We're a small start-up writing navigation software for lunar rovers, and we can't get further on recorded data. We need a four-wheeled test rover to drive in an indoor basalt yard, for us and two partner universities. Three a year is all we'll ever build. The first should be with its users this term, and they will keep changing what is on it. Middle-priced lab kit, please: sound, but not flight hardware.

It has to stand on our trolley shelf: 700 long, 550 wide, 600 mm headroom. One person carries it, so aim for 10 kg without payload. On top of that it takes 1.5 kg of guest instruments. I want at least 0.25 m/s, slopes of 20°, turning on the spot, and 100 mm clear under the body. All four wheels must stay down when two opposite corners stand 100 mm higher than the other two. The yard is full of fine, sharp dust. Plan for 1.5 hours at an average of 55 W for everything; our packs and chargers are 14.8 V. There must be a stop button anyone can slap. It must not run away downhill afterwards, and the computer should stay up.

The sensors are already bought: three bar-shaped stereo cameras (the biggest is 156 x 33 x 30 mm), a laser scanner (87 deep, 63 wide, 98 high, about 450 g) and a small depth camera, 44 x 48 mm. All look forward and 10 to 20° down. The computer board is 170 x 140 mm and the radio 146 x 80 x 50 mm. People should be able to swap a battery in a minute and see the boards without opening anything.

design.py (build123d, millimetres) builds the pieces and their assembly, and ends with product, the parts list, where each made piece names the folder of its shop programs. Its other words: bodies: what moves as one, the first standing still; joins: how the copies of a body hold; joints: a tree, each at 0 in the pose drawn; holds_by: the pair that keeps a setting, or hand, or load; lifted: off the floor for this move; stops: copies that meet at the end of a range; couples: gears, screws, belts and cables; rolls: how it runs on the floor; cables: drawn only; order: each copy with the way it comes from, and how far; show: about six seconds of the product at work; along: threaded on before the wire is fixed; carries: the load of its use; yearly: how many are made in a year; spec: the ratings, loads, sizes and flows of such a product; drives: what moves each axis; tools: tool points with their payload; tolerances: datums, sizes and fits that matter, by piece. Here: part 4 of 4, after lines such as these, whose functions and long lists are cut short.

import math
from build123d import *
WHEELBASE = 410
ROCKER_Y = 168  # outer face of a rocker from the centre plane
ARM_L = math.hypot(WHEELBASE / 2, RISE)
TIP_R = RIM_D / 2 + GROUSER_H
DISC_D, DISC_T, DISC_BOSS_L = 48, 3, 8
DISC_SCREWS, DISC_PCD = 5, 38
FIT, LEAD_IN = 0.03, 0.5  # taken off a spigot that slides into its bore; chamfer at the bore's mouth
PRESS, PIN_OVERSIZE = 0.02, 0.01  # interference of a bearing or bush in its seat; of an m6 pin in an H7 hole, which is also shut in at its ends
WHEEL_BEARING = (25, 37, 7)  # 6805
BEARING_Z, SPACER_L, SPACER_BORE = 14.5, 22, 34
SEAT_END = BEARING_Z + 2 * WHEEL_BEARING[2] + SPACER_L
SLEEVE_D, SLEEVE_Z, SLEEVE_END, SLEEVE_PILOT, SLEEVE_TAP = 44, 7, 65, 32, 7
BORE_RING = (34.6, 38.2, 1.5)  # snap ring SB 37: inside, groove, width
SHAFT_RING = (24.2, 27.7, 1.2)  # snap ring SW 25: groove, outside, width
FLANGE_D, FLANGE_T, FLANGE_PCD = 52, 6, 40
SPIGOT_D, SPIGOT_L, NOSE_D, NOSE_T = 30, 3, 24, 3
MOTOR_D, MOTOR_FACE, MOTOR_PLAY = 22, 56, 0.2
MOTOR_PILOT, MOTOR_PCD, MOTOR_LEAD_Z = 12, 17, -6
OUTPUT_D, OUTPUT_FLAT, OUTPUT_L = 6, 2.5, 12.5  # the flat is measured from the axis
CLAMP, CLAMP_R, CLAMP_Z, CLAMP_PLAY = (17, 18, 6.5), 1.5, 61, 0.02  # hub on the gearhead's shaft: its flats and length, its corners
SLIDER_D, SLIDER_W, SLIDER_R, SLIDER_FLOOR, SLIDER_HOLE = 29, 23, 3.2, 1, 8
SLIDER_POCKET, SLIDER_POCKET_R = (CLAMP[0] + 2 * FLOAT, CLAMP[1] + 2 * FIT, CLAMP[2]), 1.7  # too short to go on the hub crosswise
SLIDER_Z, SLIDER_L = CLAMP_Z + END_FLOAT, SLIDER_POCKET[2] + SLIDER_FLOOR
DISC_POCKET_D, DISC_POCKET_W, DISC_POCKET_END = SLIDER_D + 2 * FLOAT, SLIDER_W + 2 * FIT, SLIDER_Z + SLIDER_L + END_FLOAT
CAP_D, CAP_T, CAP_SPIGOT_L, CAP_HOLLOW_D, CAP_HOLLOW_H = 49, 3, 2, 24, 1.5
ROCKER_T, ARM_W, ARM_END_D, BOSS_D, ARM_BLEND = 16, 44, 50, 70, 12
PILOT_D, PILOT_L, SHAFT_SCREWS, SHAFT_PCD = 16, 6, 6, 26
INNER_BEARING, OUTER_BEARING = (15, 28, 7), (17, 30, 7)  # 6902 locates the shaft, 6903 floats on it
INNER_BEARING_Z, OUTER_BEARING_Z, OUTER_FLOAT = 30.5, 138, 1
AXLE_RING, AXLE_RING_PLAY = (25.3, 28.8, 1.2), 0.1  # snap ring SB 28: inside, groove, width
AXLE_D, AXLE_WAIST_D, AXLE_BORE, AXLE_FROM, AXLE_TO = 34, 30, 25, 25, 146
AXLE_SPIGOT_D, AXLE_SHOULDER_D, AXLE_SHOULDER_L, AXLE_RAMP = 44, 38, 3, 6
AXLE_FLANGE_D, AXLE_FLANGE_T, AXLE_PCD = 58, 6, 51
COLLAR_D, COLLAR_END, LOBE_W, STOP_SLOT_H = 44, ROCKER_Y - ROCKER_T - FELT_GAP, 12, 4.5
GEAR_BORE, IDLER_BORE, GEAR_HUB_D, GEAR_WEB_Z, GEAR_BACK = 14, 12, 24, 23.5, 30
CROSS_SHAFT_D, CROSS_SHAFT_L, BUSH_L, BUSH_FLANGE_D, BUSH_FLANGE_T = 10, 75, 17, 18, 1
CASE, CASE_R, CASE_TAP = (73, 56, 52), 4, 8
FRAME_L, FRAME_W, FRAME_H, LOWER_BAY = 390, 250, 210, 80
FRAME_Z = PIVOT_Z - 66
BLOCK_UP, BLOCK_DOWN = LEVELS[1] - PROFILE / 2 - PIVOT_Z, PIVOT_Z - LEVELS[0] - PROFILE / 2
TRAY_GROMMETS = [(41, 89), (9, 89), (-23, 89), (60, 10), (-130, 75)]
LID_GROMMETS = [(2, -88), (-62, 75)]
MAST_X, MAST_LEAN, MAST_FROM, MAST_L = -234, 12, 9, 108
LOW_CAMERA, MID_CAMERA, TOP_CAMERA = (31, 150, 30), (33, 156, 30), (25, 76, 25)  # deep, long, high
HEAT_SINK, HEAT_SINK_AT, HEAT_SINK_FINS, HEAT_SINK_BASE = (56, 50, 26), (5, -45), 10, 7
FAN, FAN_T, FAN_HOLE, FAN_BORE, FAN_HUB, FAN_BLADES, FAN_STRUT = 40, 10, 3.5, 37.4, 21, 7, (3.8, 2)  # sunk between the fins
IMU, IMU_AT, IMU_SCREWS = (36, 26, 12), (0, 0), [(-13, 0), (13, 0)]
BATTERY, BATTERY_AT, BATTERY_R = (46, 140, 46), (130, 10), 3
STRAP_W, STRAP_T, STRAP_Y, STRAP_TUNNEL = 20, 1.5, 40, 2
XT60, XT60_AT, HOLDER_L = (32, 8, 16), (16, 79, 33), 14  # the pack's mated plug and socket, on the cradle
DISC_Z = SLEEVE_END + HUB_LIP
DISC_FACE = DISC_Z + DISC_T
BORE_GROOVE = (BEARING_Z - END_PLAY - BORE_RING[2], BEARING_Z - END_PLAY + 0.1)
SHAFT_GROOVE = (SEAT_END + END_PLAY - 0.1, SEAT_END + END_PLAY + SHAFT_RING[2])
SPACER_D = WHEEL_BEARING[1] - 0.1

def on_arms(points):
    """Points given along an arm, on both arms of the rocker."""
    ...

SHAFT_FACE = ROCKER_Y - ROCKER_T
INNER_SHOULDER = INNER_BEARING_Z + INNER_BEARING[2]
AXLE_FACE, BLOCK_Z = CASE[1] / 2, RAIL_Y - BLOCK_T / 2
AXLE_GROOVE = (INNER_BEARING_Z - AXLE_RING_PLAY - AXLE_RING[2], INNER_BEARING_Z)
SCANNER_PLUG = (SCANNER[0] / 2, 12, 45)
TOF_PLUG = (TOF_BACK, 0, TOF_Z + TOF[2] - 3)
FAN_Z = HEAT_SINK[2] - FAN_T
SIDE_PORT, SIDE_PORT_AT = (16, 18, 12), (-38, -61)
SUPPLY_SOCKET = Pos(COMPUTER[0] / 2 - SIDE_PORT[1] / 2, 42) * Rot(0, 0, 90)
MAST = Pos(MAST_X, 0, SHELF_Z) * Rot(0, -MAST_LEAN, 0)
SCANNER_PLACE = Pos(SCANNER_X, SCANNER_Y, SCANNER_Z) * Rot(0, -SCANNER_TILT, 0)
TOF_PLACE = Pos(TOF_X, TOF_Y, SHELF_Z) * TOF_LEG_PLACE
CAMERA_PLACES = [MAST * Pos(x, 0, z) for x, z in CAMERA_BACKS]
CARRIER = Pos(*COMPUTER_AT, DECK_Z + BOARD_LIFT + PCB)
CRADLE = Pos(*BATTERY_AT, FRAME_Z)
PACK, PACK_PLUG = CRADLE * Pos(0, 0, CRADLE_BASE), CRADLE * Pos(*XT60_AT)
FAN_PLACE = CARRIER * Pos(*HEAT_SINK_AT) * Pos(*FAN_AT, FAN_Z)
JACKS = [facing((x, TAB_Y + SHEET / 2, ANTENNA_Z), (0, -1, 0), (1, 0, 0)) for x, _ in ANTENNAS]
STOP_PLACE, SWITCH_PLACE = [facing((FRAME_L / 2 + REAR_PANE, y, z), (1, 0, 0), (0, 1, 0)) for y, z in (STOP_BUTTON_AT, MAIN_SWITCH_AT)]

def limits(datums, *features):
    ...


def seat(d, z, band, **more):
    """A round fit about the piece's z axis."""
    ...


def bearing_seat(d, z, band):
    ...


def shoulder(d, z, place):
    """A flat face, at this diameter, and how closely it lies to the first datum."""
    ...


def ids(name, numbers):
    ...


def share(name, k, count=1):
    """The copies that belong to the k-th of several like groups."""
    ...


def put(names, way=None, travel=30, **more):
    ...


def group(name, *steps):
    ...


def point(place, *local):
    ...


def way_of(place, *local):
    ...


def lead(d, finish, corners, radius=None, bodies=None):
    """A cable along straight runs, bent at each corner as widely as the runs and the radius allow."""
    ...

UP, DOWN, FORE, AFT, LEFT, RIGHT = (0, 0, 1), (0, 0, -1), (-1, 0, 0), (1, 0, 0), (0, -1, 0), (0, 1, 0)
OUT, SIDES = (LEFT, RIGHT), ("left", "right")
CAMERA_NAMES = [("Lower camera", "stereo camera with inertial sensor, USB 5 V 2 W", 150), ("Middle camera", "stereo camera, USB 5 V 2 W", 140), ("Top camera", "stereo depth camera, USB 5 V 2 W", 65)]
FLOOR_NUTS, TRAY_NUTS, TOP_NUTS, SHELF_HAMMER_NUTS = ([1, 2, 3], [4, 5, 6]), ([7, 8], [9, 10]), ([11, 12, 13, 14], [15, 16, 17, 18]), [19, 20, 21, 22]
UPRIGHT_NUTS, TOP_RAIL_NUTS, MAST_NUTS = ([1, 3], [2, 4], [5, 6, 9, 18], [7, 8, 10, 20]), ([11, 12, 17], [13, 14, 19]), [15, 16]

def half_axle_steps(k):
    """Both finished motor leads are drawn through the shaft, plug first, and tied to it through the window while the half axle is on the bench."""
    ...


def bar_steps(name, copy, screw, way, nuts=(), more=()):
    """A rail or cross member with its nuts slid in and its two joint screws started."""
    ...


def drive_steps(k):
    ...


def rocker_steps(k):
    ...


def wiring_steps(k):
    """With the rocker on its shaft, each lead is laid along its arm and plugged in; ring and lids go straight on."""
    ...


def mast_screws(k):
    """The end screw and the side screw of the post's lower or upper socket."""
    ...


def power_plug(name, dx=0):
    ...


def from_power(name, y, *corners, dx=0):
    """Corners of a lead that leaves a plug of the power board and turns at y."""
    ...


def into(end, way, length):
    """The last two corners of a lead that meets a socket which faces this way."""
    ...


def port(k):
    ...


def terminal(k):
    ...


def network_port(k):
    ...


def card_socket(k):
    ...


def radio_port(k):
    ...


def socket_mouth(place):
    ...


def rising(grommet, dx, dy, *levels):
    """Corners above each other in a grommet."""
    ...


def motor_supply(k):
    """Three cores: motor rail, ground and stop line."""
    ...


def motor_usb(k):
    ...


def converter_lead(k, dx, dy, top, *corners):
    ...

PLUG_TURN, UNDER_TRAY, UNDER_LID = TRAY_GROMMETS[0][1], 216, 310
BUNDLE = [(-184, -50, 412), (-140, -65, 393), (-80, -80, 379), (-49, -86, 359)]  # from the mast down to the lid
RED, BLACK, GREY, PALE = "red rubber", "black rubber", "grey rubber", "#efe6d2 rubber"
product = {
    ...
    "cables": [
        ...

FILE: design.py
        *[lead(3.5, colour, from_power("battery", PLUG_TURN, (power_plug("battery", dx).X, PLUG_TURN, PACK_PLUG.position.Z + dx), point(PACK_PLUG, -XT60[0] / 2, 0, dx), dx=dx)) for colour, dx in ((RED, 3.6), (BLACK, -3.6))],
        *[lead(3.5, colour, [*into(point(PACK_PLUG, XT60[0] / 2, 0, dz), AFT, 22)[::-1], *into(point(CRADLE, BATTERY[0] / 2, STRAP_Y / 2, XT60_AT[2] + dz), AFT, 31)]) for colour, dz in ((RED, 3.6), (BLACK, -3.6))],
        lead(2, RED, [point(FAN_PLACE, *p) for p in ((0, -FAN / 2, 1), (0, -32, 1), (36, -32, 1), (36, -12, 1), (36, -12, -FAN_Z))]),
        *[lead(3, RED, from_power("switch", PLUG_TURN + dx, *into(point(SWITCH_PLACE, tab, 0, -20), FORE, 50), dx=dx)) for dx, tab in ((-2.5, 0), (2.5, 7))],
        *[lead(2, colour, from_power("stop", PLUG_TURN + 10 + dx, (70, PLUG_TURN + 10 + dx, 304), *into(point(STOP_PLACE, 0, 2.8 * dx, -34), FORE, 35), dx=dx)) for colour, dx in ((RED, -1.25), (BLACK, 1.25))],
        *[motor_supply(k) for k in (0, 1)],
        lead(4, RED, from_power("converter", PLUG_TURN, (power_plug("converter").X, PLUG_TURN, UNDER_TRAY - 2), *into(terminal(0), UP, 14))),
        converter_lead(1, -4, 0, socket_mouth(SUPPLY_SOCKET).Z, socket_mouth(SUPPLY_SOCKET)),
        converter_lead(2, 3, 3, radio_port(1).Z, *into(radio_port(1), RIGHT, 35)),
        converter_lead(3, 2, -4, UNDER_LID, *rising(LID_GROMMETS[1], 4, -2, UNDER_LID, network_port(3).Z), *into(network_port(3), AFT, 40)),
        *[motor_usb(k) for k in (0, 1)],
        lead(3, BLACK, [*into(port(2), RIGHT, 18)[::-1], *rising(TRAY_GROMMETS[4], 2, -4, port(2).Z, 210), (-46, 0, 150), *into((-IMU[0] / 2, 0, FRAME_Z + 6), FORE, 28)]),
        lead(3, GREY, [*into(port(3), RIGHT, 16)[::-1], port(3) + (0, 16, 38), (-55, 15, 290), *into(radio_port(0), RIGHT, 35)]),
        lead(3.5, GREY, [port(4), *rising(LID_GROMMETS[1], -2, -4, port(4).Z, 354), (-64, 30, 354), *into(network_port(2), AFT, 34)]),
        lead(5, GREY, [*into(point(SCANNER_PLACE * Pos(8, 0), *SCANNER_PLUG), way_of(SCANNER_PLACE, *AFT), 14)[::-1], (-150, -60, 372), (-72, -58, 368), (-72, 25, 366), (-165, 25, 362), (-165, -45, 360),
                       (-100, -52, 360), (-58, -78, 352), *into(network_port(0), AFT, 44)], 30),
        lead(4.5, PALE, [*into(point(CAMERA_PLACES[0], 0, -45, 0), way_of(MAST, *AFT), 22)[::-1], *BUNDLE, *rising(LID_GROMMETS[0], 0, 0, 342, card_socket(2).Z), *into(card_socket(2), LEFT, 31)], 60),
        lead(8, "#e09a30 plastic", [Vector(BUNDLE[2]) + (6, -1.2, -3.9), BUNDLE[3], (-10, -87.5, 346)], 60),  # no cable but amber tape round the lower camera's lead
        lead(4.5, PALE, [*into(point(CAMERA_PLACES[1], 0, 45, 0), way_of(MAST, *AFT), 35)[::-1], (-165, 108, 395), (-66, 121, 348),
                         *rising(LID_GROMMETS[1], 3, 4, 348, UNDER_LID - 2), (-5, -30, UNDER_LID), (-20, -90, UNDER_LID), *into(card_socket(1), LEFT, 34)], 70),
        lead(3.5, BLACK, [*into(point(CAMERA_PLACES[2], -11, TOP_CAMERA[1] / 2, 0), RIGHT, 60)[::-1], point(MAST, -4, 98, 100), point(MAST, 30, 25, 90), Vector(BUNDLE[1]) + (0, -2, -5),
                          (-108, -110, 372), (-104, -138, 325), *into(socket_mouth(Pos(*SIDE_PORT_AT)), LEFT, 35)], 60),
        lead(3, BLACK, [*into(point(TOF_PLACE * Pos(0, 0, 2.5), *TOF_PLUG), way_of(TOF_PLACE, *UP), 48)[::-1], (-215, 80, 400), (-120, 78, 350), *rising(LID_GROMMETS[1], -4, 3, 350, UNDER_LID),
                        (-112, -30, UNDER_LID), (-112, -85, 305), *into(card_socket(0), LEFT, 28)], 30),
        *[lead(1.2, BLACK, [*into(point(jack, 0, 0, -6), RIGHT, 42 - 8 * k)[::-1], point(CARRIER * Pos(*HEAT_SINK_AT), -HEAT_SINK[0] / 2, 12 - 8 * k, 3)]) for k, jack in enumerate(JACKS)],
    ],
    "order": [
        *half_axle_steps(0), *half_axle_steps(1),
        *[group(f"idler {n}", put(f"Idler gear-{n}"), put(f"Idler bush-{n}", way)) for n, way in ((1, FORE), (2, AFT))],
        put("Differential case-1"), put("Case dowel-1", LEFT), put("Case dowel-2", RIGHT), put("@idler 1", UP, 55), put("@idler 2", UP, 55), put(share("Idler shim", 0, 2), UP, 55), put("Cross shaft-1", FORE, 80),
        *[step for k, side in enumerate(SIDES) for step in (
            put(f"@{side} half axle", OUT[k]), put(share("Axle screw, thread lock", k, 4), OUT[k]),
            put(f"Axle key-{k + 1}", (AFT, FORE)[k]), put(f"Pivot block-{k + 1}", OUT[k], 60), put(f"Set screw, thread lock-{k + 1}", (AFT, FORE)[k]), put(f"Pivot seal-{k + 1}", OUT[k]))],
        put("Differential lid-1", UP, 40), put(share("Case screw, thread lock", 0, 4), UP),
        *[step for k in range(4) for step in (
            bar_steps(f"pivot rail {k + 1}", f"Pivot rail-{k + 1}", 2 * k + 1, AFT, ids("Hammer nut", (FLOOR_NUTS, TRAY_NUTS)[k % 2][k // 2])),
            put(f"@pivot rail {k + 1}", (DOWN, UP)[k % 2]), put(share("Block screw, thread lock", k, 2), (DOWN, UP)[k % 2]))],
        *[step for k in range(4) for step in (put(f"Upright-{k + 1}", UP, FRAME_H), put(ids("Spring nut", UPRIGHT_NUTS[k]), UP, FRAME_H))],
        *[step for k in (0, 1) for step in (bar_steps(f"cross member {k + 1}", f"Cross member-{k + 1}", 2 * k + 13, RIGHT), put(f"@cross member {k + 1}", DOWN))],
        group("floor", put("Floor-1"), put(ids("Standoff", range(1, 9)), DOWN), put(ids("Clinch nut M4", (9, 10)), DOWN), put(share("Motor board", 0, 2), UP), put(share("Board screw, nylon patch", 0, 8), UP),
              put(["Converter-1", "Inertial unit-1"], UP), put(share("Unit screw, nylon patch", 0, 4), DOWN), put("Battery cradle-1", UP), put(ids("Large washer M4", (7, 8)), UP),
              put(share("Cradle screw, thread lock", 0, 2), UP), put("Battery plug-1", AFT)),
        put("@floor", DOWN, 100), put(share("Floor screw, thread lock", 0, 6), DOWN),
        group("power board", put("Board bracket-1"), put(ids("Standoff", range(13, 17)), LEFT), put("Power board-1", RIGHT), put(ids("Board screw, nylon patch", range(13, 17)), RIGHT)),
        group("computer", put(["Computer board-1", "Computer heat sink-1", "Computer ports-1", "Computer USB card-1", *share("Computer socket", 0, 2), *share("Computer USB socket", 0, 3)]),
              put(share("Heat sink screw", 0, 4), DOWN), put(["Fan frame-1", "Fan rotor-1"], UP), put(share("Fan screw, nylon patch", 0, 4), UP)),
        group("tray", put("Tray-1"), put(ids("Standoff", range(9, 13)), DOWN), put(share("Clinch nut M3", 0, 2), DOWN), put(share("Tray grommet", 0, len(TRAY_GROMMETS)), UP),
              put(share("Antenna jack", 0, 2), RIGHT), put(share("Antenna nut", 0, 2), LEFT), put("@power board", UP), put(ids("Board screw, nylon patch", (17, 18)), UP),
              put("@computer", UP), put(ids("Board screw, nylon patch", range(9, 13)), UP), put(["Radio-1", "Radio display-1"], UP), put(ids("Unit screw, nylon patch", range(5, 9)), DOWN)),
        put("@tray", UP, 100), put(share("Tray screw, thread lock", 0, 4), UP),
        *[step for k in (0, 1) for step in (
            bar_steps(f"top rail {k + 1}", f"Top rail-{k + 1}", 2 * k + 9, AFT, ids("Hammer nut", TOP_NUTS[k]) + ids("Spring nut", TOP_RAIL_NUTS[k]),
                      [put(f"Corner bracket-{k + 1}", DOWN), put(f"Gusset screw, thread lock-{2 * k + 1}", DOWN)]),
            put(f"@top rail {k + 1}", UP, 50), put(f"Gusset screw, thread lock-{2 * k + 2}", FORE))],
        *[step for k, nuts in ((2, ids("Hammer nut", SHELF_HAMMER_NUTS)), (3, ())) for step in (bar_steps(f"cross member {k + 1}", f"Cross member-{k + 1}", 2 * k + 13, RIGHT, nuts), put(f"@cross member {k + 1}", UP))],
        put("Front panel-1", FORE), put(share("Front screw, thread lock", 0, 2), FORE),
        group("rear panel", put("Rear panel-1"), put(["Stop button-1", "Stop button head-1"], AFT, 50), put("Stop button nut-1", FORE, 40), put(["Main switch-1", "Main switch rocker-1"], AFT)),
        put("@rear panel", AFT, 50), put(ids("Panel washer", range(9, 13)), AFT), put(share("Rear screw, nylon patch", 0, 4), AFT),
        group("lid", put("Lid-1"), put(share("Lid grommet", 0, 2), UP), put("Network switch-1", UP), put(ids("Unit screw, nylon patch", (9, 10)), DOWN)),
        put("@lid", UP), put(share("Panel washer", 0, 8), UP), put(share("Lid screw, nylon patch", 0, 8), UP), put(share("Large washer M5", 0, 4), UP), put(share("Corner screw, nylon patch", 0, 4), UP),
        put(share("Payload spacer", 0, 4), UP), put(share("Payload screw, nylon patch", 0, 4), UP), put(share("Antenna", 0, 2), LEFT),
        group("mast", put("Mast post-1"), put(ids("Spring nut", MAST_NUTS), way_of(MAST, *UP), MAST_L), put("Mast foot-1", way_of(MAST, *DOWN)), *mast_screws(0)),
        group("depth module", put("Module bracket-1"), put(["Depth module boards-1", "Depth module head-1"], way_of(TOF_PLACE, *FORE)), put(share("Module screw, thread lock", 0, 2), way_of(TOF_PLACE, *AFT))),
        group("shelf", put("Sensor shelf-1"), put(share("Clinch nut M4", 0, 8), DOWN), put(share("Shelf strut", 0, 2), DOWN), put(share("Strut bolt", 0, 2), UP), put(share("Strut nut", 0, 2), DOWN)),
        put("@shelf", FORE), put(share("Shelf screw, thread lock", 0, 4), FORE), put(share("Strut screw, thread lock", 0, 2), FORE),
        put("Scanner yoke-1", UP), put("@depth module", UP), put(share("Bracket screw, thread lock", 0, 4), UP),
        put(["Laser scanner-1", "Scanner window-1"], UP), put("Scanner screw, thread lock-1", LEFT), put("Scanner screw, thread lock-2", RIGHT),
        put("@mast", UP), put(share("Large washer M4", 0, 4), UP), put(share("Foot screw, thread lock", 0, 4), UP), put("Camera bracket-1", way_of(MAST, *UP)), *mast_screws(1),
        *[step for k, (name, _, _) in enumerate(CAMERA_NAMES) for step in (put([f"{name}-1", f"{name} front-1"], way_of(MAST, *FORE), 60),
                                                                            *[put(share(part, k, 2), way_of(MAST, *AFT)) for part in ("Large washer M3", "Camera screw, nylon patch")])],
        *[step for k in range(4) for step in drive_steps(k)],
        *[step for k, side in enumerate(SIDES) for step in (
            rocker_steps(k), put(f"@{side} rocker", OUT[k]), put(share("Rocker screw, thread lock", k, SHAFT_SCREWS), OUT[k]), *wiring_steps(k),
            put(share("Coupling slider", k, 2), OUT[k]), put(share("Wheel", k, 2), OUT[k], 70), put(share("Hub disc", k, 2), OUT[k]), put(share("Disc screw, thread lock", k, 2 * DISC_SCREWS), OUT[k]))],
        put("Battery-1", path=[[0, 0, 18], [100, 0, 0]]), put(share("Battery strap", 0, 2), in_place="tied"), put("Battery door-1", AFT), put(share("Door thumb screw", 0, 2), AFT),
    ],
    "show": [
        {"move": {"roll": 400}, "seconds": 1.5},
        {"move": {"roll": 650, "left rocker": 14}, "seconds": 1},
        {"move": {"roll": 1000, "left rocker": -14}, "seconds": 1.5},
        {"move": {"roll": 1250, "left rocker": 0}, "seconds": 1},
        {"move": {"roll": 950}, "seconds": 1.2},
    ],
    # Spigots are h7 and their bores H7, on the sizes as drawn. The lengths that the hub's snap rings close are held so that each ring has 0.06 of room at the least.
    "tolerances": {
        "Hub sleeve": limits([(0, SLEEVE_PILOT / 2 + 1, SEAT_END), (SLEEVE_D / 2, 0, SEAT_END)], bearing_seat(WHEEL_BEARING[1] - PRESS, BEARING_Z + SPACER_L, "H6"), seat(SLEEVE_PILOT, SEAT_END + 4, "H7"),
                             shoulder(BORE_RING[1] - 0.6, BORE_GROOVE[0], 0.05)),
        "Bearing spacer": limits([(0, SPACER_D / 2 - 0.7, 0)], shoulder(SPACER_D - 1.4, SPACER_L, 0.03)),
        "Motor tube": limits([(FLANGE_D / 2 - 2, 0, 0), ((SPIGOT_D - FIT) / 2, 0, -SPIGOT_L / 2)], bearing_seat(WHEEL_BEARING[0], BEARING_Z + SPACER_L, "h6"), seat(SPIGOT_D - FIT, -SPIGOT_L / 2, "h7"),
                             seat(MOTOR_PILOT, MOTOR_FACE + 1, "H7"), shoulder(WHEEL_BEARING[0] + 1, BEARING_Z, 0.03), shoulder(SHAFT_RING[0] + 0.4, SHAFT_GROOVE[1], 0.03)),
        "Motor cap": limits([(CAP_D / 2 - 2, 0, 0)], seat(SPIGOT_D - 2 * FIT, CAP_SPIGOT_L / 2, "h8")),
        "Hub disc": limits([(DISC_D / 2 - 2, 0, DISC_Z), (0, (SLEEVE_PILOT - FIT) / 2, DISC_Z - 4)], seat(SLEEVE_PILOT - FIT, DISC_Z - 4, "h7"),
                           *[{"at": [s * DISC_POCKET_W / 2, 0, DISC_Z - 4], "place": FIT / 2} for s in (-1, 1)]),
        "Coupling slider": limits([(0, SLIDER_D / 2 - 2, 0)], *[{"at": at, "place": FIT / 2} for s in (-1, 1) for at in ([s * SLIDER_W / 2, 0, SLIDER_L / 2], [0, s * SLIDER_POCKET[1] / 2, SLIDER_L / 2])]),

        "Clamp hub": limits([(-OUTPUT_D, 0, 0), (-(OUTPUT_D + CLAMP_PLAY) / 2, 0, 1)], *[{"at": [-OUTPUT_D / 2, s * CLAMP[1] / 2, 1], "place": FIT / 2} for s in (-1, 1)]),
        "Rocker": limits([(0, BOSS_D / 2 - 4, -ROCKER_T), (PILOT_D / 2, 0, -ROCKER_T + 4)], seat(PILOT_D, -ROCKER_T + 4, "H7"),
                         *[{"at": [x, y, -ROCKER_T / 2], "d": SPIGOT_D, "size": "H7"} for x, y in on_arms([(ARM_L, 0)])]),
        "Rocker shaft": limits([(0, -SHAFT_PCD / 2, SHAFT_FACE), ((PILOT_D - FIT) / 2, 0, SHAFT_FACE + 2)], bearing_seat(INNER_BEARING[0], INNER_BEARING_Z + 3, "h6"), bearing_seat(OUTER_BEARING[0], OUTER_BEARING_Z + 3, "h6"),
                               seat(GEAR_BORE - FIT / 2, GEAR_WEB_Z, "h7"), seat(PILOT_D - FIT, SHAFT_FACE + 2, "h7"), shoulder(INNER_BEARING[0] + 1, INNER_SHOULDER, 0.1)),
        "Axle tube": limits([(0, AXLE_PCD / 2, AXLE_FACE), (0, (AXLE_SPIGOT_D - FIT) / 2, AXLE_FACE - 1)], bearing_seat(INNER_BEARING[1] - PRESS, INNER_BEARING_Z + 3, "H6"), bearing_seat(OUTER_BEARING[1] - PRESS, OUTER_BEARING_Z + 3, "H6"),
                            seat(AXLE_SPIGOT_D - FIT, AXLE_FACE - 1, "h7"), seat(AXLE_D - FIT, OUTER_BEARING_Z, "h7"),
                            shoulder(AXLE_BORE + 1, INNER_SHOULDER, 0.03), shoulder(AXLE_RING[1] - 0.4, AXLE_GROOVE[0], 0.03), shoulder(AXLE_D + 2, BLOCK_Z, 0.1)),
        "Pivot block": limits([(0, BLOCK_UP - 4, BLOCK_Z)], seat(AXLE_D, OUTER_BEARING_Z, "H7"), shoulder(COLLAR_D - 4, COLLAR_END, 0.1)),
        "Differential case": limits([(0, CASE[1] / 2, CASE[2] / 2 - 2)], *[{"at": [0, s * (CASE[1] / 2 - 2), 0], "d": AXLE_SPIGOT_D, "size": "H7", "position": 0.05} for s in (-1, 1)],
                                    *[{"at": [s * (CASE[0] / 2 - 2), 0, 0], "d": CROSS_SHAFT_D, "size": "H7", "position": 0.05} for s in (-1, 1)]),
    },
    "spec": {"grams": 10000, "size": [WHEELBASE + 2 * TIP_R, 2 * (ROCKER_Y + DISC_FACE), None], "volts": 14.8, "watts": 55, "run_hours": 1.5,
             "loads": [{"joint": "left rocker", "newton_metres": 15}]},
}
